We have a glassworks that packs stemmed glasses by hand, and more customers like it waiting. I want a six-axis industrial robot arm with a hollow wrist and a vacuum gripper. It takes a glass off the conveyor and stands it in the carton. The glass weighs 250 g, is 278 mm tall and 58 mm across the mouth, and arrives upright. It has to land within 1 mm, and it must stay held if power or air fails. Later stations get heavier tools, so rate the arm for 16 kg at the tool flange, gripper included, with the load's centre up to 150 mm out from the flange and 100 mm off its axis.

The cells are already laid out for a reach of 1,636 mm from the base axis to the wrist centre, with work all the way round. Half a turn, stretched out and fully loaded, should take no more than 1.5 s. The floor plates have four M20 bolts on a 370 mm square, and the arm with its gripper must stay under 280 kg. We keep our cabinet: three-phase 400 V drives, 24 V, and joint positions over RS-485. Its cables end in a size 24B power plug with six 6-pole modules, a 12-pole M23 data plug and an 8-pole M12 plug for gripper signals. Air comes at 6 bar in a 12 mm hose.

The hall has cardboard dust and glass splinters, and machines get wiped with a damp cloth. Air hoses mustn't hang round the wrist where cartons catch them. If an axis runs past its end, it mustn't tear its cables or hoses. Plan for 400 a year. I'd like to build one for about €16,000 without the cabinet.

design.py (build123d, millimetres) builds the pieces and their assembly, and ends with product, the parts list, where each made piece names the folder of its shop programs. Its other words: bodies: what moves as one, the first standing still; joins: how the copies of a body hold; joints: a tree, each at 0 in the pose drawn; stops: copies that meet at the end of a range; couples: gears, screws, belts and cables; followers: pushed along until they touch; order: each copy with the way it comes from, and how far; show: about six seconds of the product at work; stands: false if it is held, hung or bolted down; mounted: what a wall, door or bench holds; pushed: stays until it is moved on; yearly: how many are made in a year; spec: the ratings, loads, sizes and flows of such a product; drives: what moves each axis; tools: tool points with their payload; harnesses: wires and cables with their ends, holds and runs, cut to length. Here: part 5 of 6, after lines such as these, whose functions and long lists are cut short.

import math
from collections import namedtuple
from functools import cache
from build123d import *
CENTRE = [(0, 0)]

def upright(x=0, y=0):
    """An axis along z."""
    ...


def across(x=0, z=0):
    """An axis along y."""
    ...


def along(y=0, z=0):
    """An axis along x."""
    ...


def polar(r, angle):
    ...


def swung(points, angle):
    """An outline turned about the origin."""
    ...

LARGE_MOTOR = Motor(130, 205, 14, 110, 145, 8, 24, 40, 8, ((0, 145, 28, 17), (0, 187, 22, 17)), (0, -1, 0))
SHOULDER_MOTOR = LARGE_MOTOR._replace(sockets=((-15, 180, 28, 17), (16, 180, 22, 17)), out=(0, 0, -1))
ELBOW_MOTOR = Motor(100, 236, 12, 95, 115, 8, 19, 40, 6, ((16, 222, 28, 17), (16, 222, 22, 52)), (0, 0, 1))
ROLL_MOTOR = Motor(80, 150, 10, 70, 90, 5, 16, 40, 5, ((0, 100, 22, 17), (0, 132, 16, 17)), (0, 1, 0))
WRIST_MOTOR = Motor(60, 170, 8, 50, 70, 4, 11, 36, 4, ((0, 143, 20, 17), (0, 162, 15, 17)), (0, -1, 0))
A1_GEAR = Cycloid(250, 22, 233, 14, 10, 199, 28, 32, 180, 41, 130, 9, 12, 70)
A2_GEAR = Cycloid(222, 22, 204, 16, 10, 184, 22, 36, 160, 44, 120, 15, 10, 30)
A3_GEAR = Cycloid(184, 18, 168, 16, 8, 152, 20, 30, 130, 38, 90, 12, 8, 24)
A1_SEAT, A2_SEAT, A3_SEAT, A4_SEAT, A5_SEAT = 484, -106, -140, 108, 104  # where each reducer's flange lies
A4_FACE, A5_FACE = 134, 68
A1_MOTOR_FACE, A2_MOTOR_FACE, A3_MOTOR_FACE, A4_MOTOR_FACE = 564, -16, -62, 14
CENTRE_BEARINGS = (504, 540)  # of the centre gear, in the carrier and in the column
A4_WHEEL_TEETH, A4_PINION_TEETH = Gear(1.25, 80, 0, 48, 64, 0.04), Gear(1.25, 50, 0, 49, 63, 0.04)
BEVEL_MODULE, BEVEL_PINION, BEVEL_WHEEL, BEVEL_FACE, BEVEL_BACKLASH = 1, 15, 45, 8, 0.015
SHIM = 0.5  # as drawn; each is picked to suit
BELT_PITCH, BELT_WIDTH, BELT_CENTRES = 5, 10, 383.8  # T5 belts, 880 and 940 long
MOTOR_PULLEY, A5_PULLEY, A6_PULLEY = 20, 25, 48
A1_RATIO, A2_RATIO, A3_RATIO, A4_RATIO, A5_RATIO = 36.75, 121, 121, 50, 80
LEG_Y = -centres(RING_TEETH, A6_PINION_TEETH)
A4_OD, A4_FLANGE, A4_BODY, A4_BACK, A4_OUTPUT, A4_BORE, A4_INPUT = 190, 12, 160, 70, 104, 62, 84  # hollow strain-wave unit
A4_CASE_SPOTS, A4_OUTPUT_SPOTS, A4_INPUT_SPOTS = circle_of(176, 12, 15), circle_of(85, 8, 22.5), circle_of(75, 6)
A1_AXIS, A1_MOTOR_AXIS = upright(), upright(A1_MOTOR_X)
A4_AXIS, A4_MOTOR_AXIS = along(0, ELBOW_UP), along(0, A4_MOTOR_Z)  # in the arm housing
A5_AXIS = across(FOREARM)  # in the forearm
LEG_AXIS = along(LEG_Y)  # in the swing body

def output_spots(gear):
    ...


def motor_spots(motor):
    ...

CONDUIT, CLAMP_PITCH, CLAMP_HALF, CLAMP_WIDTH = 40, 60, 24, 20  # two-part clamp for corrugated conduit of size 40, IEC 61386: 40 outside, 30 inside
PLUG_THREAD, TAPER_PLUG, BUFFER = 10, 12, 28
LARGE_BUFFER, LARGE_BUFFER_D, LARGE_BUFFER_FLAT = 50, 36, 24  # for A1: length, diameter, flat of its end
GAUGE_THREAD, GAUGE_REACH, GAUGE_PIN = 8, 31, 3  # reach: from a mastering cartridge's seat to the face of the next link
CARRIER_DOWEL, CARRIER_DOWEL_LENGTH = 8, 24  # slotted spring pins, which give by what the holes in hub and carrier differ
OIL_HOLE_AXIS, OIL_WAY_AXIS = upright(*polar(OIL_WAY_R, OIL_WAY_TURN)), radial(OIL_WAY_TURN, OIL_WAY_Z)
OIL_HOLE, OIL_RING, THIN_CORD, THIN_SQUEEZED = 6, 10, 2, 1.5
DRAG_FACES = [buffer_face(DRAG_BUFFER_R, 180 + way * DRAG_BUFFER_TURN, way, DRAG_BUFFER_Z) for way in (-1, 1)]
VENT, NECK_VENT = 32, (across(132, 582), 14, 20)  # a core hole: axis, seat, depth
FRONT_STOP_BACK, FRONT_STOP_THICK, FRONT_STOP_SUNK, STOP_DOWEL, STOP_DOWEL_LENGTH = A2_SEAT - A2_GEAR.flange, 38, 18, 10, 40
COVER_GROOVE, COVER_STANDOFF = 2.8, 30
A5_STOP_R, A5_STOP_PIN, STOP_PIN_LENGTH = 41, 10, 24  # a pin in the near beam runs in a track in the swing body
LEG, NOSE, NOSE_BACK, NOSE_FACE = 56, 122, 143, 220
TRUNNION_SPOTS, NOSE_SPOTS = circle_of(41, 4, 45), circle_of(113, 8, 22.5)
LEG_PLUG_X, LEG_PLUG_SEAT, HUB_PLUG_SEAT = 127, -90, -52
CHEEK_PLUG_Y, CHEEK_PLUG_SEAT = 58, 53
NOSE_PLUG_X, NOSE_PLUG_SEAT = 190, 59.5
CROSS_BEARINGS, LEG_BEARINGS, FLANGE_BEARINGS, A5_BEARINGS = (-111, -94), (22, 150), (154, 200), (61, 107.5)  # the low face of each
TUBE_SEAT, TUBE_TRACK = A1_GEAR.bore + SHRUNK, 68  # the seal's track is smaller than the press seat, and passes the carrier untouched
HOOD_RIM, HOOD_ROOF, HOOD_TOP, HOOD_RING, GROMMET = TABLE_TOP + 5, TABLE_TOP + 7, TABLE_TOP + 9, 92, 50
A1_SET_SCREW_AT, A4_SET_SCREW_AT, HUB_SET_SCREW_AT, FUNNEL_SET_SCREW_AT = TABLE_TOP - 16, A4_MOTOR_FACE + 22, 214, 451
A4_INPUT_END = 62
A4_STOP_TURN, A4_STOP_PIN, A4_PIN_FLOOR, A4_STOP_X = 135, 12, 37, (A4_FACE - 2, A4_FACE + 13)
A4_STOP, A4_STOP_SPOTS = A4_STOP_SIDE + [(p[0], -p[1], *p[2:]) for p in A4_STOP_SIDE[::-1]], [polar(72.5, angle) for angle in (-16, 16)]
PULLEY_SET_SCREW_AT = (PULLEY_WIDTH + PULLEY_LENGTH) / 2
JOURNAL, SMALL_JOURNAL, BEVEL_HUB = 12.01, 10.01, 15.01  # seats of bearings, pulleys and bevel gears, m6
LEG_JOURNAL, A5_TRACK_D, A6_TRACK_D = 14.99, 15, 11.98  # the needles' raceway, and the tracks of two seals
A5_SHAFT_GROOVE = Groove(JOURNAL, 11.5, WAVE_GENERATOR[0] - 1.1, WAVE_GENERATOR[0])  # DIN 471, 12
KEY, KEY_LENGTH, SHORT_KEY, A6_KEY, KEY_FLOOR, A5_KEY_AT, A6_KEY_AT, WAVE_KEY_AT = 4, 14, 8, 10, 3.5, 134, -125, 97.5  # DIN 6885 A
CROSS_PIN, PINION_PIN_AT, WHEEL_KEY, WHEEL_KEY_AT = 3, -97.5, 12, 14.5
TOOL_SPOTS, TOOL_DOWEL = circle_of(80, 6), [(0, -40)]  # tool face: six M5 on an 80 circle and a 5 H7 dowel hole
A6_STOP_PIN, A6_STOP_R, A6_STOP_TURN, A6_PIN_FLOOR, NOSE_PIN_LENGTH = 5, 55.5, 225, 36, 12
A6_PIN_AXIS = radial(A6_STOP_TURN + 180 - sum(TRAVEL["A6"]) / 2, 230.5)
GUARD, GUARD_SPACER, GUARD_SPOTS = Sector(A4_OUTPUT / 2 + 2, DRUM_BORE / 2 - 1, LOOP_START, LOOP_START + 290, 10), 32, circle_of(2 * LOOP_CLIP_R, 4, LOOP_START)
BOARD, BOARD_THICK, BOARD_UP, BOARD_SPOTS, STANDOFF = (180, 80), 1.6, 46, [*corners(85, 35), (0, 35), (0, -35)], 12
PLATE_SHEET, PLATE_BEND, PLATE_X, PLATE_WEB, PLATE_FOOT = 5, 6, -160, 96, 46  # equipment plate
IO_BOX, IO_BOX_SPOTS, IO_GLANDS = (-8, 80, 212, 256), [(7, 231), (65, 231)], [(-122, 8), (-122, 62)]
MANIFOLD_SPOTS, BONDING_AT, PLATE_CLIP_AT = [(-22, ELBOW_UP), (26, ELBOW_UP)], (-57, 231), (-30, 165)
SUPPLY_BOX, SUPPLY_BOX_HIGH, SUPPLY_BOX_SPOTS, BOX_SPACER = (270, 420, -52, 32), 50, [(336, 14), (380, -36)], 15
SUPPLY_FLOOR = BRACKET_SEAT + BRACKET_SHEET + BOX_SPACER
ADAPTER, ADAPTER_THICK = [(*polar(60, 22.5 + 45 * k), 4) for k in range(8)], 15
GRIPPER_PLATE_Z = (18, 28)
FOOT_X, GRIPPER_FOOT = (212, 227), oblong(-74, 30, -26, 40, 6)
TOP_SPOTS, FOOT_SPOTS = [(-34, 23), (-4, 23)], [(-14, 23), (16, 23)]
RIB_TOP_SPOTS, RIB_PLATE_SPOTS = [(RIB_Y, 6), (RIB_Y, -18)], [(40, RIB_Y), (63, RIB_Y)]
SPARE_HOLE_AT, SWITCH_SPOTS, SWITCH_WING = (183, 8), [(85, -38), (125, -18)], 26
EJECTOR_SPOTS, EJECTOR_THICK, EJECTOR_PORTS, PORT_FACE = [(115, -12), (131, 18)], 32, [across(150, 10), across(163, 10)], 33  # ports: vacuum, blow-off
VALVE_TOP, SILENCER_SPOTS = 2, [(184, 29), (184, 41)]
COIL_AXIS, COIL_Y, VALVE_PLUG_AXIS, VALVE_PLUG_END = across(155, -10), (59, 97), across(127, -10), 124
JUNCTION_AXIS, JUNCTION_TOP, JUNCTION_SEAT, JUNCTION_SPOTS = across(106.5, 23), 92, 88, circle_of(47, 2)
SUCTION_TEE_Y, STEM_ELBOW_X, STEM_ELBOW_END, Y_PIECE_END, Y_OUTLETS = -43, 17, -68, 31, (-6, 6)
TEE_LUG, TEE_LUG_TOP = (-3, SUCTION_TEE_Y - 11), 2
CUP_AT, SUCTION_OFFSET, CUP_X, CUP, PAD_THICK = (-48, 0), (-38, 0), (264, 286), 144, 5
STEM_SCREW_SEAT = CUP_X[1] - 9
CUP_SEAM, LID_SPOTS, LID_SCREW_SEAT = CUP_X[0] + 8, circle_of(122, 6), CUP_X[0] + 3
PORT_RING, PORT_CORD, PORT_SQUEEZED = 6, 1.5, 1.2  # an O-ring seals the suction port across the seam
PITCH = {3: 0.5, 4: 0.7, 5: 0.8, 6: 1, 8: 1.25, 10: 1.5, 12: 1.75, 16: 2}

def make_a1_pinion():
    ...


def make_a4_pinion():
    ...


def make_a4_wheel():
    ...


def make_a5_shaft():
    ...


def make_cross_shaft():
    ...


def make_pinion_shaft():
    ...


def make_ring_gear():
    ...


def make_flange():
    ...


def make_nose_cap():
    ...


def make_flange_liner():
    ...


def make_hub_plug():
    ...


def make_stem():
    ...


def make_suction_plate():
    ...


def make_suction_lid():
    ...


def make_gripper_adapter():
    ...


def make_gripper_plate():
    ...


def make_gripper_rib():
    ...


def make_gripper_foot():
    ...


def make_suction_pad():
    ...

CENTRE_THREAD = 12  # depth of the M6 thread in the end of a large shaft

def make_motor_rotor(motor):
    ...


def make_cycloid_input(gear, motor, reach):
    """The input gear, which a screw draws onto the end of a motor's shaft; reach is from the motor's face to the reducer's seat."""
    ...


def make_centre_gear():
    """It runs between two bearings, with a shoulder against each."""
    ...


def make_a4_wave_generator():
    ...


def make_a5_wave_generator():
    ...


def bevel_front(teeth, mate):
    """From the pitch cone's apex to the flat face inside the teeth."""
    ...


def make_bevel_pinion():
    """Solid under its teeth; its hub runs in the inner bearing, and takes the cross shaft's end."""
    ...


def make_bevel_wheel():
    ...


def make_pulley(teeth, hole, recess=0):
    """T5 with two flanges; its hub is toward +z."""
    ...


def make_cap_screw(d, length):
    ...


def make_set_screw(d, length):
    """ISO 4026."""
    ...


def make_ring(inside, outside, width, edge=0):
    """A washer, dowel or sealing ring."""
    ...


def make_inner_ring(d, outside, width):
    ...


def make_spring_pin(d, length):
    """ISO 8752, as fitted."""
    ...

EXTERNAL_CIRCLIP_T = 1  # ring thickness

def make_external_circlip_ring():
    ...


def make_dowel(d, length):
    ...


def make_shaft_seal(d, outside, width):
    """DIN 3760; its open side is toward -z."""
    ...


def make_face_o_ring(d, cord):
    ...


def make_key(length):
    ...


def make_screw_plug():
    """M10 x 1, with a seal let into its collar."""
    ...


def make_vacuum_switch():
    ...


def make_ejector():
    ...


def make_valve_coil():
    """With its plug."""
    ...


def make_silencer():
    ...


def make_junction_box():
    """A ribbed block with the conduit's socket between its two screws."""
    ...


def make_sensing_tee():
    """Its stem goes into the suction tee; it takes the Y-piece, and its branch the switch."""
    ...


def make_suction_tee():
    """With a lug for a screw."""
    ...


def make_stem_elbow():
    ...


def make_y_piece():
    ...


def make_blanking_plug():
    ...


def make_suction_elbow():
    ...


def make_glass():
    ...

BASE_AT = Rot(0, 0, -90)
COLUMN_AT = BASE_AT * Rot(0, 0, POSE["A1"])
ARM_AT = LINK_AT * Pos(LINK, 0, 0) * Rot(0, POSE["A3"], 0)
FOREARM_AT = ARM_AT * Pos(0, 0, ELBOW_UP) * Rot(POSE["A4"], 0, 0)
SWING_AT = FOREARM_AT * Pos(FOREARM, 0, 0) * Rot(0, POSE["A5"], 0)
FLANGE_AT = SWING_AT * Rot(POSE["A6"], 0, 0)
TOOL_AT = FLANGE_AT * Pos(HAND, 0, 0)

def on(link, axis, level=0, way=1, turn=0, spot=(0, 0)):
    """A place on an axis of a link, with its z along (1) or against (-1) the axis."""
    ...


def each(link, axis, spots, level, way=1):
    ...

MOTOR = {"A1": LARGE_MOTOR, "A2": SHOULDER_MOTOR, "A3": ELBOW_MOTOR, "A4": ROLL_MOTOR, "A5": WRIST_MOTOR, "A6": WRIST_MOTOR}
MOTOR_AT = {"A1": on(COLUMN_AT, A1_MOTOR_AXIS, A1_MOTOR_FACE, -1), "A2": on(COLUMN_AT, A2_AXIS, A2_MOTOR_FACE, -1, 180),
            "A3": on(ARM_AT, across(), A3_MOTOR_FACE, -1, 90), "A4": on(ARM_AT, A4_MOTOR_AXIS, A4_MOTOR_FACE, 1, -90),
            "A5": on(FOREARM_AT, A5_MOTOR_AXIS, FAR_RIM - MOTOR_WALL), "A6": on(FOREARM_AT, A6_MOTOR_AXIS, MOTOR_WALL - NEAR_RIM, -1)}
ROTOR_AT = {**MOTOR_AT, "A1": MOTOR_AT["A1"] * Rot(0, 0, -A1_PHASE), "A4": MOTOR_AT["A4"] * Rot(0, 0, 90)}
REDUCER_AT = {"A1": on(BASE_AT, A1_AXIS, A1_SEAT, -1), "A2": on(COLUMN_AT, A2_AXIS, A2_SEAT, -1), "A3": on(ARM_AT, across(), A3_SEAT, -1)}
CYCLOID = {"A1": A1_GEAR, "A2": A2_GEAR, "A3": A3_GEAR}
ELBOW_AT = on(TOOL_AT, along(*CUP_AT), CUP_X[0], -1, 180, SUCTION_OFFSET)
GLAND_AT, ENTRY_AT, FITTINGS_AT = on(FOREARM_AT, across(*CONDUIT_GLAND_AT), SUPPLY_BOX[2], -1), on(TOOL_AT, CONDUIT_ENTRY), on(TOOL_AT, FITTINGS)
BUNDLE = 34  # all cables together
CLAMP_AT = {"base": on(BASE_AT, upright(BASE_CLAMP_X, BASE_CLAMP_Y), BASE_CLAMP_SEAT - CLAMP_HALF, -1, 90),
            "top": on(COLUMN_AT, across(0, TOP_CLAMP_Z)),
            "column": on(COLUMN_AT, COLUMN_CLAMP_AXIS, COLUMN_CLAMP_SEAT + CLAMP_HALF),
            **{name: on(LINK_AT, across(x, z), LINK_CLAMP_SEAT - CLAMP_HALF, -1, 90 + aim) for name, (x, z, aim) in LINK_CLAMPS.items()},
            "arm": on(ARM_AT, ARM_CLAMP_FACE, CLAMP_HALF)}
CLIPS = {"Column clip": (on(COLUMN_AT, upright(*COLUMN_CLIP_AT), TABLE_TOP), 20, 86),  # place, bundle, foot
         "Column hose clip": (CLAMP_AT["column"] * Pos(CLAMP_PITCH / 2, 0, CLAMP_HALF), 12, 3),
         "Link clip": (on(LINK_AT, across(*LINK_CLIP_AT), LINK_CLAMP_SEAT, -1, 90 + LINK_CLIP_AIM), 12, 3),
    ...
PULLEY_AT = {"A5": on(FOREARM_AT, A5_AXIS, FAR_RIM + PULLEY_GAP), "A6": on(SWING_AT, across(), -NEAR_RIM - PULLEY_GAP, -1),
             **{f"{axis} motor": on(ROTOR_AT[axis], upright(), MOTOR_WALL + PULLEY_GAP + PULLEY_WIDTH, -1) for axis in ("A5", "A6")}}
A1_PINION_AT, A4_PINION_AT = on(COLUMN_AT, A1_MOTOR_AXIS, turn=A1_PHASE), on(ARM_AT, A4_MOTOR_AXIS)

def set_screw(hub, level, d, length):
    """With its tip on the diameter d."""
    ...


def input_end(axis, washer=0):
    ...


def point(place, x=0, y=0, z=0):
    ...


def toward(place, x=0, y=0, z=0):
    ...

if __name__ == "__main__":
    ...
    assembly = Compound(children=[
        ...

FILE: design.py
        on(SWING_AT, along(), 213) * make_shaft_seal(80, 100, 10),  # Flange seal-1
        on(SWING_AT, along()) * make_nose_cap(),  # Nose cap-1
        on(SWING_AT, along(), NOSE_FACE + 1, spot=polar(A6_STOP_R, A6_STOP_TURN)) * make_dowel(A6_STOP_PIN, NOSE_PIN_LENGTH),  # Nose stop pin-1
        *[at * make_cap_screw(3, 10) for at in each(SWING_AT, along(), NOSE_SPOTS, 223.5)],  # Nose cap screw
        on(SWING_AT, LEG_AXIS) * make_hub_plug(),  # Hub plug-1
        on(SWING_AT, upright(0, CHEEK_PLUG_Y), CHEEK_PLUG_SEAT) * make_screw_plug(),  # A5 grease plug-1
        *[at * make_screw_plug() for at in [on(SWING_AT, across(LEG_PLUG_X), LEG_PLUG_SEAT, -1), on(SWING_AT, LEG_AXIS, HUB_PLUG_SEAT - 4, -1), on(SWING_AT, across(NOSE_PLUG_X), NOSE_PLUG_SEAT)]],  # A6 grease plug
        on(FLANGE_AT, along()) * make_flange(),  # Flange-1
        on(on(FLANGE_AT, along()), A6_PIN_AXIS, A6_PIN_FLOOR) * make_dowel(A6_STOP_PIN, STOP_PIN_LENGTH),  # A6 stop pin-1
        on(SWING_AT, along()) * make_ring_gear(),  # Ring gear-1
        on(SWING_AT, along(), FLANGE_BEARINGS[0]) * make_inner_ring(70, 90, 10),  # Rear flange bearing inner ring-1
        on(SWING_AT, along(), FLANGE_BEARINGS[1]) * make_inner_ring(75, 95, 10),  # Front flange bearing inner ring-1
        on(FLANGE_AT, along()) * make_flange_liner(),  # Flange liner-1
        on(TOOL_AT, along()) * make_gripper_adapter(),  # Gripper adapter-1
        TOOL_AT * make_gripper_plate(),  # Gripper plate-1
        TOOL_AT * make_gripper_rib(),  # Gripper rib-1
        *[at * make_cap_screw(5, 20) for at in each(TOOL_AT, upright(), RIB_PLATE_SPOTS, GRIPPER_PLATE_Z[1])],  # Rib screw
        on(TOOL_AT, along()) * make_gripper_foot(),  # Gripper foot-1
        on(TOOL_AT, along(*CUP_AT)) * make_stem(),  # Stem-1
        on(TOOL_AT, along(*CUP_AT)) * make_suction_plate(),  # Suction plate-1
        on(TOOL_AT, along(*CUP_AT)) * make_suction_lid(),  # Suction lid-1
        *[at * make_cap_screw(4, 12) for at in each(TOOL_AT, along(*CUP_AT), LID_SPOTS, LID_SCREW_SEAT, -1)],  # Lid screw
        on(TOOL_AT, along(*CUP_AT), CUP_SEAM + PORT_SQUEEZED / 2, spot=SUCTION_OFFSET) * make_face_o_ring(PORT_RING, PORT_CORD),  # Port O-ring-1
        on(TOOL_AT, along(*CUP_AT), CUP_X[1]) * make_suction_pad(),  # Suction pad-1
        on(TOOL_AT, along(*TOOL_DOWEL[0]), -5) * make_ring(0, 5.01, 16, 0.5),  # Tool dowel-1
        *[at * make_cap_screw(5, 20) for at in each(TOOL_AT, along(), TOOL_SPOTS, ADAPTER_THICK)],  # Tool screw
        *[at * make_cap_screw(5, 20) for at in each(TOOL_AT, along(), TOP_SPOTS + RIB_TOP_SPOTS, 6, -1)],  # Adapter screw
        *[at * make_cap_screw(5, 25) for at in each(TOOL_AT, along(), FOOT_SPOTS, FOOT_X[1])],  # Foot screw
        on(TOOL_AT, along(*CUP_AT), STEM_SCREW_SEAT) * make_cap_screw(8, 60),  # Stem screw-1
        TOOL_AT * make_vacuum_switch(),  # Vacuum switch-1
        *[at * make_cap_screw(4, 35) for at in each(TOOL_AT, upright(), SWITCH_SPOTS, GRIPPER_PLATE_Z[1] + SWITCH_WING)],  # Switch screw
        TOOL_AT * make_ejector(),  # Ejector-1
        TOOL_AT * make_valve_coil(),  # Valve coil-1
        on(TOOL_AT, COIL_AXIS, COIL_Y[1]) * make_ring(8, 22, 4, 0.4),  # Coil nut-1
        *[at * make_silencer() for at in each(TOOL_AT, upright(), SILENCER_SPOTS, VALVE_TOP)],  # Silencer
        *[at * make_cap_screw(4, 40) for at in each(TOOL_AT, upright(), EJECTOR_SPOTS, GRIPPER_PLATE_Z[0] - EJECTOR_THICK, -1)],  # Ejector screw
        TOOL_AT * make_junction_box(),  # Junction box-1
        *[at * make_cap_screw(5, 60) for at in each(TOOL_AT, JUNCTION_AXIS, JUNCTION_SPOTS, JUNCTION_SEAT)],  # Junction screw
        FITTINGS_AT * make_sensing_tee(),  # Sensing tee-1
        FITTINGS_AT * make_suction_tee(),  # Suction tee-1
        FITTINGS_AT * make_stem_elbow(),  # Stem elbow-1
        FITTINGS_AT * make_y_piece(),  # Y-piece-1
        on(FITTINGS_AT, along(SUCTION_TEE_Y)) * make_blanking_plug(),  # Blanking plug-1
        on(FITTINGS_AT, upright(*TEE_LUG), TEE_LUG_TOP) * make_cap_screw(4, 30),  # Tee screw-1
        ELBOW_AT * make_suction_elbow(),  # Suction elbow-1
        on(TOOL_AT, along(*CUP_AT), CUP_X[1] + PAD_THICK, spot=SUCTION_OFFSET) * make_glass(),  # Glass-1
        ROTOR_AT["A1"] * make_motor_rotor(MOTOR["A1"]),  # A1 motor rotor-1
        A1_PINION_AT * make_a1_pinion(),  # A1 pinion-1
        set_screw(A1_PINION_AT, A1_SET_SCREW_AT, LARGE_MOTOR.shaft, 8) * make_set_screw(6, 8),  # A1 set screw-1
        COLUMN_AT * make_centre_gear(),  # A1 centre gear-1
        on(COLUMN_AT, A1_AXIS, CENTRE_BEARINGS[0]) * make_inner_ring(80, 96, 8),  # Carrier bearing inner ring-1
        on(COLUMN_AT, A1_AXIS, CENTRE_BEARINGS[1]) * make_inner_ring(80, 100, 10),  # Centre gear bearing inner ring-1
        ROTOR_AT["A2"] * make_motor_rotor(MOTOR["A2"]),  # A2 motor rotor-1
        ROTOR_AT["A2"] * make_cycloid_input(A2_GEAR, SHOULDER_MOTOR, A2_MOTOR_FACE - A2_SEAT),  # A2 input gear-1
        input_end("A2") * make_ring(6.2, 10, 1),  # A2 sealing ring-1
        input_end("A2", 1) * make_cap_screw(6, 35),  # A2 input screw-1
        ROTOR_AT["A3"] * make_motor_rotor(MOTOR["A3"]),  # A3 motor rotor-1
        ROTOR_AT["A3"] * make_cycloid_input(A3_GEAR, ELBOW_MOTOR, A3_MOTOR_FACE - A3_SEAT),  # A3 input gear-1
        input_end("A3") * make_ring(6.2, 10, 1),  # A3 sealing ring-1
        input_end("A3", 1) * make_cap_screw(6, 25),  # A3 input screw-1
        ROTOR_AT["A4"] * make_motor_rotor(MOTOR["A4"]),  # A4 motor rotor-1
        A4_PINION_AT * make_a4_pinion(),  # A4 pinion-1
        set_screw(A4_PINION_AT, A4_SET_SCREW_AT, ROLL_MOTOR.shaft, 6) * make_set_screw(6, 6),  # A4 set screw-1

        on(ARM_AT, A4_AXIS) * make_a4_wheel(),  # A4 wheel-1
        *[at * make_cap_screw(4, 20) for at in each(ARM_AT, A4_AXIS, A4_INPUT_SPOTS, A4_WHEEL_TEETH.start, -1)],  # A4 wheel screw
        on(ARM_AT, A4_AXIS) * make_a4_wave_generator(),  # A4 wave generator-1
        ROTOR_AT["A5"] * make_motor_rotor(MOTOR["A5"]),  # A5 motor rotor-1
        PULLEY_AT["A5 motor"] * make_pulley(MOTOR_PULLEY, WRIST_MOTOR.shaft),  # A5 motor pulley-1
        set_screw(PULLEY_AT["A5 motor"], PULLEY_SET_SCREW_AT, WRIST_MOTOR.shaft, 5) * make_set_screw(3, 5),  # A5 motor set screw-1
        ROTOR_AT["A6"] * make_motor_rotor(MOTOR["A6"]),  # A6 motor rotor-1
        PULLEY_AT["A6 motor"] * make_pulley(MOTOR_PULLEY, WRIST_MOTOR.shaft),  # A6 motor pulley-1
        set_screw(PULLEY_AT["A6 motor"], PULLEY_SET_SCREW_AT, WRIST_MOTOR.shaft, 5) * make_set_screw(3, 5),  # A6 motor set screw-1
        PULLEY_AT["A5"] * make_pulley(A5_PULLEY, 12),  # A5 pulley-1
        set_screw(PULLEY_AT["A5"], PULLEY_SET_SCREW_AT, JOURNAL, 5) * make_set_screw(3, 5),  # A5 set screw-1
        on(FOREARM_AT, A5_AXIS) * make_a5_shaft(),  # A5 shaft-1
        on(FOREARM_AT, A5_AXIS, A5_KEY_AT) * make_key(KEY_LENGTH),  # A5 key-1
        on(FOREARM_AT, A5_AXIS, WAVE_KEY_AT) * make_key(SHORT_KEY),  # Wave generator key-1
        on(FOREARM_AT, A5_AXIS) * make_a5_wave_generator(),  # A5 wave generator-1
        on(FOREARM_AT, A5_AXIS, A5_SHAFT_GROOVE.end - EXTERNAL_CIRCLIP_T) * make_external_circlip_ring(),  # A5 shaft circlip-1
        on(FOREARM_AT, A5_AXIS, A5_BEARINGS[1]) * make_inner_ring(12, 28, 8),  # A5 shaft bearing inner ring-1
        on(FOREARM_AT, A5_AXIS, A5_BEARINGS[0]) * make_inner_ring(10, 22, 6),  # A5 tail bearing inner ring-1
        PULLEY_AT["A6"] * make_pulley(A6_PULLEY, 12, 8),  # A6 pulley-1
        set_screw(PULLEY_AT["A6"], PULLEY_SET_SCREW_AT, JOURNAL, 5) * make_set_screw(3, 5),  # A6 set screw-1
        on(SWING_AT, across()) * make_cross_shaft(),  # Cross shaft-1
        on(SWING_AT, across(), A6_KEY_AT) * make_key(A6_KEY),  # A6 key-1
        on(SWING_AT, across(), CROSS_BEARINGS[0]) * make_inner_ring(12, 28, 8),  # Cross shaft bearing inner ring-1
        on(SWING_AT, across(), CROSS_BEARINGS[1]) * make_inner_ring(15, 28, 7),  # Bevel pinion bearing inner ring-1
        on(SWING_AT, across(), LEG_Y, -1) * make_bevel_pinion(),  # Bevel pinion-1
        on(on(SWING_AT, across()), along(0, PINION_PIN_AT)) * make_spring_pin(CROSS_PIN, 16),  # Bevel pinion pin-1
        on(SWING_AT, LEG_AXIS) * make_bevel_wheel(),  # Bevel wheel-1
        on(SWING_AT, LEG_AXIS, WHEEL_KEY_AT) * make_key(WHEEL_KEY),  # Bevel wheel key-1
        on(SWING_AT, LEG_AXIS, bevel_front(BEVEL_WHEEL, BEVEL_PINION), -1) * make_ring(4.5, 16, 2),  # Bevel wheel washer-1
        on(SWING_AT, LEG_AXIS, bevel_front(BEVEL_WHEEL, BEVEL_PINION) - 2, -1) * make_cap_screw(4, 12),  # Bevel wheel screw-1
        on(SWING_AT, LEG_AXIS) * make_pinion_shaft(),  # Pinion shaft-1
        on(SWING_AT, LEG_AXIS, LEG_BEARINGS[0]) * make_inner_ring(12, 28, 8),  # Rear leg bearing inner ring-1
    ])

# ---------------------------------------------------------------- list of parts

ORANGE, BLACK = "#f0641e paint", "black paint"
A356, BAR_ALUMINIUM, SHEET_ALUMINIUM, ACETAL = "aluminium A356", "aluminium 6061-T6", "aluminium 5052-H32", "acetal (POM)"
C45, ALLOY_STEEL, GEAR_STEEL, SHEET_STEEL, MILD_STEEL, PLATE_STEEL = "steel C45", "alloy steel 42CrMo4", "case-hardening steel 16MnCr5", "steel DC01", "mild steel S235", "structural steel S355"
MOTOR_DATA = {**dict.fromkeys((LARGE_MOTOR, SHOULDER_MOTOR), (3.5, 12, 8, 12000)), ELBOW_MOTOR: (1.8, 6, 4.5, 7000), ROLL_MOTOR: (0.75, 2.4, 2.2, 3000), WRIST_MOTOR: (0.4, 1.3, 1.3, 1800)}  # kW, N m, A, g
CYCLOID_DATA = {"A1": ("hollow, size 100", A1_RATIO, 980, 19500), "A2": ("size 125", A2_RATIO, 1225, 13900), "A3": ("size 60", A3_RATIO, 600, 8900)}  # ratio, N m, g
A4_REDUCER = f"strain wave reducer, hollow unit with crossed roller bearing, {A4_RATIO} to 1, 176 N m, bore {A4_BORE}"
A5_REDUCER = f"strain wave reducer, high-torque unit 25 with crossed roller bearing, {A5_RATIO} to 1, 82 N m"
SUPPLY_BOX_UNIT = "plug housing 150 x 84 x 50 with two conduit fittings"
EJECTOR_UNIT = "vacuum ejector, 6 bar, 24 V 2 W, with a non-return valve, a normally open suction valve and a normally shut blow-off valve"
MANIFOLD_UNIT = "rotary air distributor, three passages, 10 bar, on a block with push-in fittings and a silencer, with drive pin"


def made(folder, material, finish):
    return {"folder": folder, "material": material, "finish": finish}


def standard(name, finish=None):
    return {"bought": name, "finish": finish} if finish else {"bought": name}


def bought(name, material, finish, grams, its_threads=None):
    return {"bought": name, "material": material, "finish": finish, "grams": round(grams, 1), **({"threads": its_threads} if its_threads else {})}


def threads(outside, d, spots, start, end, axis=Plane.XY, pitch=None):
    return [{"male": outside, "d": d, "pitch": pitch or PITCH[d], "from": point(axis.location, *spot, start), "to": point(axis.location, *spot, end)} for spot in spots]


def male(d, length, pitch=None):
    return threads(True, d, CENTRE, 0, -length, pitch=pitch)


def female(*sizes):
    return threads(False, *sizes)


def motor_part(axis, part):
    motor = MOTOR[axis]
    power, torque, amps, grams = MOTOR_DATA[motor]
    material, finish, share = {"case": ("aluminium", BLACK, 0.22), "stator": ("steel", "copper", 0.36), "rotor": ("steel", "steel", 0.26),
                               "brake": ("steel", "blackened steel", 0.13), "resolver": ("steel", "zinc steel", 0.03)}[part]
    tapped = female(motor.screw, motor_spots(motor), 0, -motor.flange - 4) if part == "case" and motor is WRIST_MOTOR else None
    if part == "rotor" and motor in (LARGE_MOTOR, SHOULDER_MOTOR, ELBOW_MOTOR):
        tapped = female(6, CENTRE, motor.shaft_length, motor.shaft_length - CENTRE_THREAD)
    return bought(f"AC servo motor {motor.side}, {power} kW, {torque} N m, 400 V {amps} A, 6000 rpm, shaft seal, resolver, thermistor, 24 V brake of {1.5 * torque:.0f} N m", material, finish, share * grams, tapped)


def cycloid_part(axis, part):
    gear, (size, ratio, torque, grams) = CYCLOID[axis], CYCLOID_DATA[axis]
    share = {"case": 0.35, "carrier": 0.29, "disc": 0.1, "bearing": 0.017, "ring": 0.002, "crank": 0.009 if axis == "A1" else 0.023, "input": 0.02, "centre gear": 0.14}[part]
    tapped = female(gear.output_screw, output_spots(gear), gear.face, gear.face - 20) if part == "carrier" else None
    return bought(f"cycloidal reducer, {size}, {ratio} to 1, {torque} N m", "steel", ORANGE if part in ("case", "carrier") else "steel", share * grams, tapped)


def thin_bearing(d, outside, width, kind="radial, C3"):
    return bought(f"thin section bearing {d} x {outside} x {width}, {kind}, sealed", "bearing steel", "ground steel", 0.002 * width * (outside ** 2 - d ** 2))


def flange_bearing(d, outside):
    return thin_bearing(d, outside, 10, "four-point contact, preloaded")


def spring_pin(d, length, shear):
    return bought(f"slotted spring pin ISO 8752 {d} x {length}, heavy duty, {shear} kN", "spring steel", "oiled spring steel", round(0.0036 * d ** 2 * length, 1))


def dowel(d, length):
    return bought(f"hardened dowel pin {d} m6 x {length}, steel, ISO 8734", "steel", "ground steel", 0.006 * d ** 2 * length)


def hard_washer(d, grams):
    return bought(f"washer ISO 7089 M{d}, hardened, 300 HV", "steel", ORANGE, grams)


def seal(d, outside, width):
    return bought(f"rotary shaft seal {d} x {outside} x {width}, DIN 3760 A, NBR", "rubber", "black rubber", 0.002 * width * (outside ** 2 - d ** 2))


def o_ring(gear):
    return bought(f"O-ring {gear.body - 6} x 3, NBR", "rubber", "black rubber", 5)


def lock_washer(d):
    return bought(f"serrated lock washer DIN 6798 A, M{d}", "steel", "zinc steel", 0.4)


def clamp(d):
    return bought(f"two-part conduit clamp, {d} mm, ribbed, M6 screws {CLAMP_PITCH} apart", "PP", "black plastic", 28)


def clip(name):
    return bought(f"P-clip {CLIPS[name][1]} mm on a {CLIPS[name][2]} mm foot, M6", "steel", "zinc steel", 12)


def pulley(teeth, hole, grams):
    return bought(f"timing pulley T5, {teeth} teeth, flanged, bore {hole} with keyway", "aluminium", "aluminium", grams, female(3, CENTRE, 12, hole / 2, across(0, PULLEY_SET_SCREW_AT)))


def belt(length):
    return {**bought(f"timing belt T5, {BELT_WIDTH} wide, endless, {length} long, {length // BELT_PITCH} teeth", "rubber", "black rubber", 0.024 * length), "flexible": True}


def parallel_key(length):
    return bought(f"parallel key DIN 6885 A {KEY} x {KEY} x {length}", "steel", "steel", 0.12 * length)


SCREW_PLUG = bought("screw plug M10 x 1 with captive NBR seal", "steel", ORANGE, 8, male(PLUG_THREAD, 8, 1))
GAUGE = bought("mastering gauge cartridge M8 with sliding pin and cap", "steel", "zinc steel", 18, male(GAUGE_THREAD, 8))
CORE_HOLE_CAP = bought(f"hole plug {VENT}", "LDPE", "black plastic", 3)
STOP_BUFFER = bought("polyurethane stop buffer 25 x 28, M6 stud", "TPU", "#ece6d2 plastic", 20, male(6, 12))
LARGE_STOP_BUFFER = bought(f"polyurethane stop buffer {LARGE_BUFFER_D} x {LARGE_BUFFER}, 95 Shore A, M8 stud", "TPU", "black plastic", 70, male(8, 16))
OIL_PLUG = bought("taper screw plug DIN906 M12x1.5, steel, hexagon socket 6", "steel", "zinc steel", 7, male(TAPER_PLUG, 10, 1.5))
BORE_CIRCLIP = {**bought("bore circlip DIN 472 28 x 1.2, groove 29.4 x 1.3", "spring steel", "blackened steel", 1.8), "flexible": True}
BEVEL_SET = "bevel gear, module 1, {} teeth, 1 to 3, hardened and lapped as a pair, with {}"
SEALING_RING = bought("flat sealing ring DIN 7603 6 x 10 x 1, copper", "copper", "copper", 0.4)
PARTS = {  # body: {piece: (count, what it is)}
    "base": {
        "Base": (1, made("base", "cast iron", BLACK)),
        "A1 reducer carrier": (1, cycloid_part("A1", "carrier")),
        "A1 cycloid disc": (2, cycloid_part("A1", "disc")),
        "A1 crankshaft": (3, cycloid_part("A1", "crank")),
        "A1 carrier screw": (9, standard("ISO4762 M12x40")),
        "Cable tube": (1, made("cable_tube", C45, "steel")),
        "Base earth washer": (1, lock_washer(8)),
        "Base earth screw": (1, standard("ISO4762 M8x12")),
        "Oil way O-ring": (1, standard(f"ORING {OIL_RING}x{THIN_CORD}")),
        "A1 drain plug": (1, OIL_PLUG),
        "Drag keeper": (1, made("drag_keeper", PLATE_STEEL, "blackened steel")),
        "Keeper screw": (4, standard("ISO7380 M8x20", "blackened steel")),
        "Panel gasket": (1, made("panel_gasket", "foam", "black rubber")),
        "Connector panel": (1, made("connector_panel", SHEET_ALUMINIUM, BLACK)),
        "Panel screw": (6, standard("ISO4762 M6x16")),
        "Power socket": (1, bought("heavy-duty bulkhead connector, size 24B, earthed frame with six 6-pole spring-clamp modules, 500 V 16 A", "aluminium", "grey paint", 340)),
        "Power socket screw": (4, standard("ISO4762 M4x10")),
        "Data socket": (1, bought("M23 panel socket, 12 poles, M20 x 1.5", "brass", "nickel", 60, male(20, 10, 1.5))),
        "Gripper socket": (1, bought("M12 panel socket, 8 poles, M16 x 1.5", "brass", "nickel", 30, male(16, 10, 1.5))),
        "Air inlet": (1, bought("bulkhead push-in fitting for 12 mm tube, M22 x 1", "brass", "nickel", 65, male(22, 10, 1))),
        "Earth washer": (3, lock_washer(5)),
        "Earth screw": (3, standard("ISO4762 M5x8")),
        "Board standoff": (6, bought("hexagon standoff M3 x 12, male and female", "brass", "nickel", 3, male(3, 5) + female(3, CENTRE, STANDOFF, 4))),
        "Resolver board": (1, made("resolver_board", "FR4", "green plastic")),
        "Board screw": (6, standard("ISO4762 M3x6")),
        "Base clamp half": (2, clamp(BUNDLE)),
        "Base clamp screw": (2, standard("ISO4762 M6x60")),
        "Base floor": (1, made("base_floor", SHEET_STEEL, BLACK)),
        "Base floor screw": (4, standard("ISO7380 M5x10", "blackened steel")),
        "Carrier bearing outer ring": (1, cycloid_part("A1", "ring")),
    },
    "drag stop": {
        "Drag stop": (1, made("drag_stop", "ductile iron", "blackened steel")),
        "Drag buffer": (2, LARGE_STOP_BUFFER),
    },
    "column": {
        "Column": (1, made("column", A356, ORANGE)),
        "A1 reducer case": (1, cycloid_part("A1", "case")),
        "A1 main bearing": (2, cycloid_part("A1", "bearing")),
        "A1 O-ring": (1, o_ring(A1_GEAR)),
        "A1 motor case": (1, motor_part("A1", "case")),
        "A1 motor stator": (1, motor_part("A1", "stator")),
        "A1 motor brake": (1, motor_part("A1", "brake")),
        "A1 motor resolver": (1, motor_part("A1", "resolver")),
        "A1 case screw": (14, standard("ISO4762 M10x40")),
        "Centre gear bearing outer ring": (1, thin_bearing(80, 100, 10)),
        "Cable tube seal": (1, seal(TUBE_TRACK, 90, 10)),
        "A1 motor screw": (4, standard("ISO4762 M8x25")),
        "A1 oil plug": (1, SCREW_PLUG),
        "A1 level plug": (1, OIL_PLUG),
        "Hood O-ring": (1, standard(f"ORING {HOOD_RING}x{THIN_CORD}")),
        "Cable hood": (1, made("cable_hood", BAR_ALUMINIUM, "aluminium")),
        "Hood screw": (3, standard("ISO4762 M4x12")),
        "Cable grommet": (1, bought(f"split multi-cable sealing grommet for a {GROMMET} hole, NBR, IP65", "rubber", "black rubber", 18)),
        "A1 gauge cartridge": (1, GAUGE),
        "A2 gauge cartridge": (1, GAUGE),
        "Neck cap": (1, CORE_HOLE_CAP),
        "Clamp block": (1, made("clamp_block", BAR_ALUMINIUM, "aluminium")),
        "Block screw": (2, standard("ISO4762 M6x50")),
        "Top clamp half": (2, clamp(BUNDLE)),
        "Top clamp screw": (2, standard("ISO4762 M6x60")),
        "Lifting eye": (1, bought("eye bolt DIN 580 M12", "steel", ORANGE, 180, male(12, 20.5))),
        "Column earth washer": (1, lock_washer(6)),
        "Column earth screw": (1, standard("ISO4762 M6x12")),
        "Column clamp half": (2, clamp(CONDUIT)),
        "Column clamp screw": (2, standard("ISO4762 M6x60")),
        "Column clip": (1, clip("Column clip")),
        "Column clip screw": (1, standard("ISO4762 M6x100")),
        "Column hose clip": (1, clip("Column hose clip")),
        "A2 reducer case": (1, cycloid_part("A2", "case")),
        "A2 main bearing": (2, cycloid_part("A2", "bearing")),
        "A2 O-ring": (1, o_ring(A2_GEAR)),
        "A2 motor case": (1, motor_part("A2", "case")),
        "A2 motor stator": (1, motor_part("A2", "stator")),
        "A2 motor brake": (1, motor_part("A2", "brake")),
        "A2 motor resolver": (1, motor_part("A2", "resolver")),
        "A2 case screw": (14, standard("ISO4762 M10x40", ORANGE)),
        "A2 front stop": (1, made("a2_front_stop", PLATE_STEEL, ORANGE)),
        "Front stop buffer": (1, STOP_BUFFER),
        "Front stop dowel": (1, dowel(STOP_DOWEL, STOP_DOWEL_LENGTH)),
        "Front stop screw": (2, standard("ISO4762 M10x60", ORANGE)),
        "A2 input seal": (1, seal(40, 62, 7)),
        "A2 motor screw": (4, standard("ISO4762 M8x25")),
        "A2 oil plug": (2, SCREW_PLUG),
    },
    "link": {
        "Link arm": (1, made("link_arm", A356, ORANGE)),
        "A2 reducer carrier": (1, cycloid_part("A2", "carrier")),
        "A2 cycloid disc": (2, cycloid_part("A2", "disc")),
        "A2 crankshaft": (3, cycloid_part("A2", "crank")),
        "A2 carrier washer": (15, hard_washer(10, 3.6)),
        "A2 carrier screw": (15, standard("ISO4762 M10x60", ORANGE)),
        "Carrier dowel": (6, spring_pin(CARRIER_DOWEL, CARRIER_DOWEL_LENGTH, 42.76)),
        "A3 reducer carrier": (1, cycloid_part("A3", "carrier")),
        "A3 cycloid disc": (2, cycloid_part("A3", "disc")),
        "A3 crankshaft": (3, cycloid_part("A3", "crank")),
        "A3 carrier washer": (12, hard_washer(8, 1.8)),
        "A3 carrier screw": (12, standard("ISO4762 M8x35", ORANGE)),
        "Oil drain plug": (2, SCREW_PLUG),
        "Hub O-ring": (2, standard("ORING 67x3")),
        "Core plug": (2, bought("sealing cap DIN 443, 60", "steel", ORANGE, 45)),
        "Buffer": (4, STOP_BUFFER),
        "Lower clamp half": (2, clamp(CONDUIT)),
        "Lower clamp screw": (2, standard("ISO4762 M6x60")),
        "Upper clamp half": (2, clamp(CONDUIT)),
        "Upper clamp screw": (2, standard("ISO4762 M6x60")),
        "Link clip": (1, clip("Link clip")),
        "Link clip screw": (1, standard("ISO4762 M6x12")),
    },
    "arm": {
        "Arm housing": (1, made("arm_housing", A356, ORANGE)),
        "A3 reducer case": (1, cycloid_part("A3", "case")),
        "A3 main bearing": (2, cycloid_part("A3", "bearing")),
        "A3 O-ring": (1, o_ring(A3_GEAR)),
        "A3 motor case": (1, motor_part("A3", "case")),
        "A3 motor stator": (1, motor_part("A3", "stator")),
        "A3 motor brake": (1, motor_part("A3", "brake")),
        "A3 motor resolver": (1, motor_part("A3", "resolver")),
        "A3 case screw": (16, standard("ISO4762 M8x35", ORANGE)),
        "A3 input seal": (1, seal(30, 52, 7)),
        "A3 motor screw": (4, standard("ISO4762 M8x25")),
        "A3 oil plug": (2, SCREW_PLUG),
        "Arm clamp half": (2, clamp(CONDUIT)),
        "Arm clamp screw": (2, standard("ISO4762 M6x60")),
        "Arm clip": (1, clip("Arm clip")),
        "A4 motor case": (1, motor_part("A4", "case")),
        "A4 motor stator": (1, motor_part("A4", "stator")),
        "A4 motor brake": (1, motor_part("A4", "brake")),
        "A4 motor resolver": (1, motor_part("A4", "resolver")),
        "A4 motor screw": (4, standard("ISO4762 M5x20")),
        "A4 reducer case": (1, bought(A4_REDUCER, "steel", "steel", 4400, female(8, swung(A4_STOP_SPOTS, A4_STOP_TURN), A4_STOP_X[0], A4_STOP_X[0] - 15))),
        "A4 case screw": (8, standard("ISO4762 M6x25")),
        "Guard spacer": (4, bought(f"spacer sleeve 6.4 x 12 x {GUARD_SPACER}, steel", "steel", "zinc steel", 20)),
        "Loop guard": (1, made("loop_guard", SHEET_STEEL, BLACK)),
        "Guard screw": (3, standard("ISO7380 M6x60", "blackened steel")),
        "Loop start clip": (1, clip("Loop start clip")),
        "Loop start clip screw": (1, standard("ISO4762 M6x60")),
        "Hose tube seal": (1, seal(60, 80, 8)),
        "A4 grease plug": (2, SCREW_PLUG),
        "Core hole cap": (2, CORE_HOLE_CAP),
        "Pad screw": (1, standard("ISO4762 M8x10")),
        "A3 gauge cartridge": (1, GAUGE),
        "A4 stop": (1, made("a4_stop", MILD_STEEL, "blackened steel")),
        "A4 stop screw": (2, standard("ISO4762 M8x20")),
        "A4 gauge cartridge": (1, GAUGE),
        "Upper drum": (1, made("upper_drum", SHEET_STEEL, BLACK)),
        "Lower drum": (1, made("lower_drum", SHEET_STEEL, BLACK)),
        "Drum screw": (4, standard("ISO4762 M4x10")),
        "Drum pole screw": (2, standard("ISO7380 M5x10", "blackened steel")),
        "Drum nut": (4, standard("ISO10511 M4")),
        "Equipment plate": (1, made("equipment_plate", SHEET_ALUMINIUM, "aluminium")),
        "Equipment plate screw": (2, standard("ISO4762 M8x16")),
        "Terminal box": (1, bought("terminal box 88 x 44 x 60, 8 terminals, two M16 glands, brass M6 inserts", "PC", "light grey plastic", 220, female(6, IO_BOX_SPOTS, PLATE_X, PLATE_X + 10, along()))),
        "Air manifold": (1, bought(MANIFOLD_UNIT, "aluminium", "aluminium", 280, female(6, MANIFOLD_SPOTS, PLATE_X, PLATE_X + 10, along()))),
        "Plate clip": (1, clip("Plate clip")),
        "Plate clip screw": (1, standard("ISO4762 M6x16")),
        "Arm earth washer": (1, lock_washer(6)),
        "Arm earth screw": (1, standard("ISO4762 M6x16")),
        "Plate nut": (2, standard("ISO7040 M6")),
        "Equipment screw": (4, standard("ISO4762 M6x12")),
    },
    "forearm": {
        "Forearm": (1, made("forearm", A356, ORANGE)),
        "A4 flexspline": (1, bought(A4_REDUCER, "steel", "steel", 1400, female(8, A4_OUTPUT_SPOTS, A4_FACE, A4_FACE - 21))),
        "Loop end clip": (1, clip("Loop end clip")),
        "Loop end clip screw": (1, standard("ISO4762 M6x25")),
        "A4 hub": (1, made("a4_hub", BAR_ALUMINIUM, "aluminium")),
        "Seal sleeve": (1, made("seal_sleeve", C45, "steel")),
        "Manifold rotor": (1, bought(MANIFOLD_UNIT, "aluminium", "aluminium", 190)),
        "A4 stop pin": (1, dowel(A4_STOP_PIN, STOP_PIN_LENGTH)),
        "A4 hub screw": (8, standard("ISO4762 M8x130")),
        "Hose tube": (1, made("hose_tube", BAR_ALUMINIUM, "aluminium")),
        "Hose funnel": (1, made("hose_funnel", ACETAL, "#ece6d2 plastic")),
        "Hub set screw": (1, standard("ISO4026 M6x10")),
        "Funnel set screw": (1, standard("ISO4026 M4x10")),
        "A5 motor case": (1, motor_part("A5", "case")),
        "A5 motor stator": (1, motor_part("A5", "stator")),
        "A5 motor brake": (1, motor_part("A5", "brake")),
        "A5 motor resolver": (1, motor_part("A5", "resolver")),
        "A5 motor washer": (4, standard("ISO7089 M4")),
        "A5 motor screw": (4, standard("ISO4762 M4x20")),
        "A5 belt": (1, belt(880)),
        "A6 motor case": (1, motor_part("A6", "case")),
        "A6 motor stator": (1, motor_part("A6", "stator")),
        "A6 motor brake": (1, motor_part("A6", "brake")),
        "A6 motor resolver": (1, motor_part("A6", "resolver")),
        "A6 motor washer": (4, standard("ISO7089 M4")),
        "A6 motor screw": (4, standard("ISO4762 M4x20")),
        "A6 belt": (1, belt(940)),
        "A5 reducer case": (1, bought(A5_REDUCER, "steel", "steel", 880)),
        "A5 cover": (1, made("a5_cover", BAR_ALUMINIUM, "aluminium")),
        "A5 case screw": (10, standard("ISO4762 M4x20")),
        "A5 shaft bearing outer ring": (1, standard("BEARING 6001")),
        "A5 cover circlip": (1, BORE_CIRCLIP),
        "A5 shaft seal": (1, seal(A5_TRACK_D, 24, 7)),
        "A5 stop pin": (1, dowel(A5_STOP_PIN, STOP_PIN_LENGTH)),
        "Trunnion bearing outer ring": (1, thin_bearing(50, 65, 7)),
        "A5 gauge cartridge": (1, GAUGE),
        "Lug screw": (1, standard("ISO4762 M5x6")),
        "Drain cap": (1, bought("hole plug 20", "LDPE", "black plastic", 5)),
        "Belt cover": (2, made("belt_cover", "ABS", "black plastic")),
        "Cover gasket": (2, made("cover_gasket", "foam", "#d8d2c4 rubber")),
        "Cover standoff": (4, bought("hexagon standoff M5 x 30, male and female", "steel", "zinc steel", 12, male(5, 8) + female(5, CENTRE, COVER_STANDOFF, COVER_STANDOFF - 13))),
        "Cover washer": (3, standard("ISO7089 M5")),
        "Cover screw": (3, standard("ISO7380 M5x12")),
        "Bracket cover screw": (1, standard("ISO7380 M5x16")),
        "Supply bracket": (1, made("supply_bracket", SHEET_ALUMINIUM, "aluminium")),
        "Bracket screw": (2, standard("ISO4762 M6x16")),
        "Supply box": (1, bought(SUPPLY_BOX_UNIT, "aluminium", "grey paint", 480, female(6, SUPPLY_BOX_SPOTS, SUPPLY_FLOOR, SUPPLY_FLOOR + 12))),
        "Conduit gland": (1, bought(SUPPLY_BOX_UNIT, "PA6", "light grey plastic", 45)),
        "Loop gland": (1, bought(SUPPLY_BOX_UNIT, "brass", "nickel", 110)),
        "Supply box spacer": (2, bought(f"spacer sleeve 6.6 x 16 x {BOX_SPACER}", "PA6", "black plastic", 2.9)),
        "Supply box screw": (2, standard("ISO4762 M6x30")),
    },
    "swing": {
        "Swing body": (1, made("swing_body", A356, ORANGE)),
        "A5 flexspline": (1, bought(A5_REDUCER, "steel", "steel", 380)),
        "A5 output screw": (8, standard("ISO4762 M6x25")),
        "Trunnion bearing inner ring": (1, thin_bearing(50, 65, 7)),
        "Trunnion": (1, made("trunnion", C45, "steel")),
        "Trunnion screw": (4, standard("ISO4762 M4x20")),
        "A5 tail bearing outer ring": (1, standard("BEARING 6900")),
        "Cross shaft bearing outer ring": (1, standard("BEARING 6001")),
        "Bevel pinion bearing outer ring": (1, standard("BEARING 6902")),
        "Bevel shim": (2, bought(f"shim ring 20 x 28 x {SHIM}, steel, DIN 988", "steel", "steel", 1.2)),
        "Cross shaft seal": (1, seal(12, 22, 7)),
        "Rear leg bearing outer ring": (1, standard("BEARING 6001")),
        "Leg sleeve": (1, made("leg_sleeve", C45, "steel")),
        "Leg circlip": (1, BORE_CIRCLIP),
        "Leg shim": (1, bought(f"shim ring 26 x 37 x {SHIM}, steel, DIN 988", "steel", "steel", 2.1)),
        "Leg set screw": (2, standard("ISO4026 M6x12")),
        "Needle bearing": (1, bought("drawn cup needle bearing HK1516, 15 x 21 x 16", "bearing steel", "ground steel", 15)),
        "Flange shim": (1, bought(f"shim ring 84 x 90 x {SHIM}, steel", "steel", "steel", 3)),
        "Rear flange bearing outer ring": (1, flange_bearing(70, 90)),
        "Front flange bearing outer ring": (1, flange_bearing(75, 95)),
        "Flange seal": (1, seal(80, 100, 10)),
        "Nose cap": (1, made("nose_cap", C45, ORANGE)),
        "Nose stop pin": (1, dowel(A6_STOP_PIN, NOSE_PIN_LENGTH)),
        "Nose cap screw": (8, standard("ISO4762 M3x10")),
        "Hub plug": (1, made("hub_plug", BAR_ALUMINIUM, ORANGE)),
        "A5 grease plug": (1, SCREW_PLUG),
        "A6 grease plug": (3, SCREW_PLUG),
    },
    "flange": {
        "Flange": (1, made("flange", ALLOY_STEEL, "steel")),
        "A6 stop pin": (1, dowel(A6_STOP_PIN, STOP_PIN_LENGTH)),
        "Ring gear": (1, made("ring_gear", GEAR_STEEL, "steel")),
        "Rear flange bearing inner ring": (1, flange_bearing(70, 90)),
        "Front flange bearing inner ring": (1, flange_bearing(75, 95)),
        "Flange liner": (1, made("flange_liner", ACETAL, "#ece6d2 plastic")),
        "Gripper adapter": (1, made("gripper_adapter", BAR_ALUMINIUM, "aluminium")),
        "Gripper plate": (1, made("gripper_plate", BAR_ALUMINIUM, "aluminium")),
        "Gripper rib": (1, made("gripper_rib", BAR_ALUMINIUM, "aluminium")),
        "Rib screw": (2, standard("ISO4762 M5x20")),
        "Gripper foot": (1, made("gripper_foot", BAR_ALUMINIUM, "aluminium")),
        "Stem": (1, made("stem", BAR_ALUMINIUM, "aluminium")),
        "Suction plate": (1, made("suction_plate", BAR_ALUMINIUM, "aluminium")),
        "Suction lid": (1, made("suction_lid", BAR_ALUMINIUM, "aluminium")),
        "Lid screw": (6, standard("ISO4762 M4x12")),
        "Port O-ring": (1, standard(f"ORING {PORT_RING}x{PORT_CORD}")),
        "Suction pad": (1, made("suction_pad", "silicone", "#8a3b26 rubber")),
        "Tool dowel": (1, standard("ISO2338 5x16")),
        "Tool screw": (6, standard("ISO4762 M5x20")),
        "Adapter screw": (4, standard("ISO4762 M5x20")),
        "Foot screw": (2, standard("ISO4762 M5x25")),
        "Stem screw": (1, standard("ISO4762 M8x60")),
        "Vacuum switch": (1, bought("vacuum switch with display and filter, 24 V", "PBT-GF30", "dark grey plastic", 170)),
        "Switch screw": (2, standard("ISO4762 M4x35")),
        "Ejector": (1, bought(EJECTOR_UNIT, "aluminium", "aluminium", 340, female(5, SILENCER_SPOTS, VALVE_TOP, VALVE_TOP - 6) + threads(True, 8, CENTRE, COIL_Y[1], COIL_Y[1] + 5, COIL_AXIS, 0.75))),
        "Valve coil": (1, bought(EJECTOR_UNIT, "PA6", "black plastic", 70)),
        "Coil nut": (1, bought(EJECTOR_UNIT, "aluminium", "aluminium", 3.5, threads(False, 8, CENTRE, 0, 4, pitch=0.75))),
        "Silencer": (2, bought("sintered silencer M5", "brass", "brass", 4, male(5, 5))),
        "Ejector screw": (2, standard("ISO4762 M4x40")),
        "Junction box": (1, bought("sensor junction box, two M8 ports, conduit socket", "PA6", "black plastic", 60)),
        "Junction screw": (2, standard("ISO4762 M5x60")),
        "Sensing tee": (1, bought("push-in tee 6 mm with plug-in stem", "PBT-GF30", "black plastic", 7)),
        "Suction tee": (1, bought("push-in tee 6 mm with fixing lug", "PBT-GF30", "black plastic", 12)),
        "Stem elbow": (1, bought("push-in elbow, 6 mm stem to 4 mm tube", "PBT-GF30", "black plastic", 5)),
        "Y-piece": (1, bought("push-in Y-piece, 6 mm stem to two 4 mm tubes", "PBT-GF30", "black plastic", 7)),
        "Blanking plug": (1, bought("blanking plug for 6 mm push-in fittings", "PA6", "white plastic", 1.1)),
        "Tee screw": (1, standard("ISO4762 M4x30")),
        "Suction elbow": (1, bought("push-in elbow M5 for 4 mm tube", "brass", "nickel", 9, male(5, 4))),
        "Glass": (1, {**bought("stemmed glass", "glass", "clear", 250), "prop": True}),
    },
    "A1 rotor": {
        "A1 motor rotor": (1, motor_part("A1", "rotor")),
        "A1 pinion": (1, made("a1_pinion", GEAR_STEEL, "steel")),
        "A1 set screw": (1, standard("ISO4026 M6x8")),
    },
    "A1 centre gear": {
        "A1 centre gear": (1, cycloid_part("A1", "centre gear")),
        "Carrier bearing inner ring": (1, cycloid_part("A1", "ring")),
        "Centre gear bearing inner ring": (1, thin_bearing(80, 100, 10)),
    },
    "A2 rotor": {
        "A2 motor rotor": (1, motor_part("A2", "rotor")),
        "A2 input gear": (1, cycloid_part("A2", "input")),
        "A2 sealing ring": (1, SEALING_RING),
        "A2 input screw": (1, standard("ISO4762 M6x35")),
    },
    "A3 rotor": {
        "A3 motor rotor": (1, motor_part("A3", "rotor")),
        "A3 input gear": (1, cycloid_part("A3", "input")),
        "A3 sealing ring": (1, SEALING_RING),
        "A3 input screw": (1, standard("ISO4762 M6x25")),
    },
    "A4 rotor": {
        "A4 motor rotor": (1, motor_part("A4", "rotor")),
        "A4 pinion": (1, made("a4_pinion", GEAR_STEEL, "steel")),
        "A4 set screw": (1, standard("ISO4026 M6x6")),
    },
    "A4 input": {
        "A4 wheel": (1, made("a4_wheel", GEAR_STEEL, "steel")),
        "A4 wheel screw": (6, standard("ISO4762 M4x20")),
        "A4 wave generator": (1, bought(A4_REDUCER, "steel", "steel", 1200, female(4, A4_INPUT_SPOTS, A4_INPUT_END, A4_INPUT_END + 7))),
    },
    "A5 rotor": {
        "A5 motor rotor": (1, motor_part("A5", "rotor")),
        "A5 motor pulley": (1, pulley(MOTOR_PULLEY, WRIST_MOTOR.shaft, 28)),
        "A5 motor set screw": (1, standard("ISO4026 M3x5")),
    },
    "A6 rotor": {
        "A6 motor rotor": (1, motor_part("A6", "rotor")),
        "A6 motor pulley": (1, pulley(MOTOR_PULLEY, WRIST_MOTOR.shaft, 28)),
        "A6 motor set screw": (1, standard("ISO4026 M3x5")),
    },
    "A5 input": {
        "A5 pulley": (1, pulley(A5_PULLEY, 12, 45)),
        "A5 set screw": (1, standard("ISO4026 M3x5")),
        "A5 shaft": (1, made("a5_shaft", ALLOY_STEEL, "steel")),
        "A5 key": (1, parallel_key(KEY_LENGTH)),
        "Wave generator key": (1, parallel_key(SHORT_KEY)),
        "A5 wave generator": (1, bought(A5_REDUCER, "steel", "steel", 240)),
        "A5 shaft circlip": (1, {**bought("shaft circlip DIN 471 12 x 1, groove 11.5 x 1.1", "spring steel", "blackened steel", 0.5), "flexible": True}),
        "A5 shaft bearing inner ring": (1, standard("BEARING 6001")),
        "A5 tail bearing inner ring": (1, standard("BEARING 6900")),
    },
    "A6 cross shaft": {
        "A6 pulley": (1, pulley(A6_PULLEY, 12, 165)),
        "A6 set screw": (1, standard("ISO4026 M3x5")),
        "Cross shaft": (1, made("cross_shaft", ALLOY_STEEL, "steel")),
        "A6 key": (1, parallel_key(A6_KEY)),
        "Cross shaft bearing inner ring": (1, standard("BEARING 6001")),
        "Bevel pinion bearing inner ring": (1, standard("BEARING 6902")),
        "Bevel pinion": (1, bought(BEVEL_SET.format(BEVEL_PINION, "pin hole"), "steel", "steel", 25)),
        "Bevel pinion pin": (1, {**spring_pin(CROSS_PIN, 16, 6.32), "flexible": True}),
    },
    "A6 pinion shaft": {
        "Bevel wheel": (1, bought(BEVEL_SET.format(BEVEL_WHEEL, "keyway"), "steel", "steel", 86)),
        "Bevel wheel key": (1, parallel_key(WHEEL_KEY)),
        "Bevel wheel washer": (1, bought("shaft end washer 4.5 x 16 x 2, steel", "steel", "blackened steel", 2.9)),
        "Bevel wheel screw": (1, standard("ISO4762 M4x12")),
        "Pinion shaft": (1, made("pinion_shaft", GEAR_STEEL, "steel")),
        "Rear leg bearing inner ring": (1, standard("BEARING 6001")),
    },
}
COUNT = {name: count for parts in PARTS.values() for name, (count, _) in parts.items()}


def every(*names):
    """All copies of these pieces; the name of one copy or of a group stands for itself."""
    return [copy for name in names for copy in ([f"{name}-{k + 1}" for k in range(COUNT[name])] if name in COUNT else [name])]


def rings(name):
    return f"{name} outer ring-1", f"{name} inner ring-1"


def motor_unit(axis):
    return [f"{axis} motor {part}" for part in ("case", "stator", "brake", "resolver", "rotor")]


# ---------------------------------------------------------------- joins

# Screws go in with thread locker, the rear flange bearing with retaining compound, and the base floor and the flanges and caps that close a gear room with sealant; none is drawn
BEARING_SEATS = [("Centre gear bearing", "Column", "A1 centre gear"), ("A5 shaft bearing", "A5 cover", "A5 shaft"),
                 ("A5 tail bearing", "Swing body", "A5 shaft"), ("Trunnion bearing", "Forearm", "Trunnion"), ("Cross shaft bearing", "Trunnion", "Cross shaft"), ("Bevel pinion bearing", "Trunnion", "Bevel pinion"),
                 ("Rear leg bearing", "Leg sleeve", "Pinion shaft"), ("Rear flange bearing", "Swing body", "Flange"), ("Front flange bearing", "Nose cap", "Flange")]

PRESSED = [*[(f"{name} outer ring", housing) for name, housing, _ in BEARING_SEATS], *[(f"{name} inner ring", shaft) for name, _, shaft in BEARING_SEATS],
           ("Cable tube", "A1 reducer carrier"), ("Cable tube seal", "Column"), ("A2 input seal", "Column"), ("A3 input seal", "Arm housing"), ("Hose tube seal", "Arm housing"),
           ("Flange seal", "Nose cap"), ("A5 shaft seal", "A5 cover"), ("Cross shaft seal", "Trunnion"), ("Needle bearing", "Leg sleeve"), ("Seal sleeve", "A4 hub"),
           ("Bevel pinion pin", "Cross shaft"), ("Bevel pinion pin", "Bevel pinion"), ("Front stop dowel", "A2 front stop"), ("Cable grommet", "Cable hood"),
           ("Carrier dowel", "Link arm"), *zip(every("Carrier dowel"), ["A2 reducer carrier"] * 3 + ["A3 reducer carrier"] * 3),
           ("A4 stop pin", "A4 hub"), ("A5 stop pin", "Forearm"), ("A6 stop pin", "Flange"), ("Nose stop pin", "Nose cap"), ("A5 pulley", "A5 shaft"), ("A5 wave generator", "A5 shaft"),
           ("Bevel wheel", "Pinion shaft"), ("Ring gear", "Flange"), ("Flange liner", "Flange"), ("Tool dowel", "Flange"), ("Hub plug", "Swing body"),
           ("Neck cap", "Column"), ("Core plug", "Link arm"), ("Core hole cap", "Arm housing"), ("Hose funnel", "Forearm"), ("Drain cap", "Forearm"),
           ("Sensing tee", "Vacuum switch"), ("Y-piece", "Sensing tee"), *[(name, "Suction tee") for name in ("Sensing tee", "Stem elbow", "Blanking plug")]]
JOINS = [*[[copy, f"{seat}-1", "press"] for name, seat in PRESSED for copy in every(name)],
         ["Bevel pinion-1", "Cross shaft-1", "glue"], ["Panel gasket-1", "Base-1", "glue"], ["Suction pad-1", "Suction plate-1", "glue"], *[[copy, "Forearm-1", "glue"] for copy in every("Cover gasket")]]

# ---------------------------------------------------------------- order of assembly

WAYS = {"+x": (1, 0, 0), "-x": (-1, 0, 0), "+y": (0, 1, 0), "-y": (0, -1, 0), "+z": (0, 0, 1), "-z": (0, 0, -1)}


def fit(frame, way, travel, *names):
    """One step for each name or list of names, all from the same side."""
    return [{"put": every(name) if isinstance(name, str) else every(*name), "from": toward(frame, *WAYS[way]), "travel": travel} for name in names]


def group(name, first, *steps):
    return {"group": name, "steps": [{"put": every(first) if isinstance(first, str) else every(*first)}, *steps]}


def drive_group(axis, wheel, *steps):
    """A motor with what sits on its shaft: the two go in and come out as one."""
    return group(f"{axis} drive", motor_unit(axis), *fit(MOTOR_AT[axis], "+z", 50, f"{axis} {wheel}"), *steps)


def cycloid_group(axis, *more):
    parts = [f"{axis} {part}" for part in ("reducer case", "main bearing", "reducer carrier", "cycloid disc", "crankshaft")] + list(more)
    return group(f"{axis} reducer", parts, *fit(REDUCER_AT[axis], "-z", 110, f"{axis} O-ring"))


def clamp_steps(place, *clips):
    name = f"{place.capitalize()} clamp"
    return fit(CLAMP_AT[place], "+z", 80, f"{name} half-1", f"{name} half-2", *clips, f"{name} screw")


def sideways(frame, way, then, *copies, home=11):
    """Pieces that come in from the side and are then moved a short way home."""
    return {"put": list(copies), "path": [[length * v for v in toward(frame, *WAYS[side])] for side, length in ((way, home), (then, 200))]}


ORDER = [
    {"put": every("Base")}, *fit(BASE_AT, "+z", 30, "Base earth washer", "Base earth screw", "Oil way O-ring"), *fit(on(BASE_AT, OIL_WAY_AXIS), "+z", 30, "A1 drain plug"),
    group("drag stop", "Drag stop", *[step for face, copy in zip(DRAG_FACES, every("Drag buffer")) for step in fit(on(BASE_AT, face), "+z", 30, copy)]), *fit(BASE_AT, "+z", 60, "@drag stop", "Drag keeper", "Keeper screw"),
    cycloid_group("A1", "A1 centre gear", *rings("Carrier bearing")),
    group("column", "Column", *fit(COLUMN_AT, "-z", 140, rings("Centre gear bearing"), "@A1 reducer", "A1 case screw", "Cable tube"), *fit(COLUMN_AT, "+z", 40, "Cable tube seal")),
    *fit(BASE_AT, "+z", 60, "@column"), *fit(BASE_AT, "-z", 100, "A1 carrier screw"),
    drive_group("A1", "pinion", *fit(A1_PINION_AT, "+y", 30, "A1 set screw")),
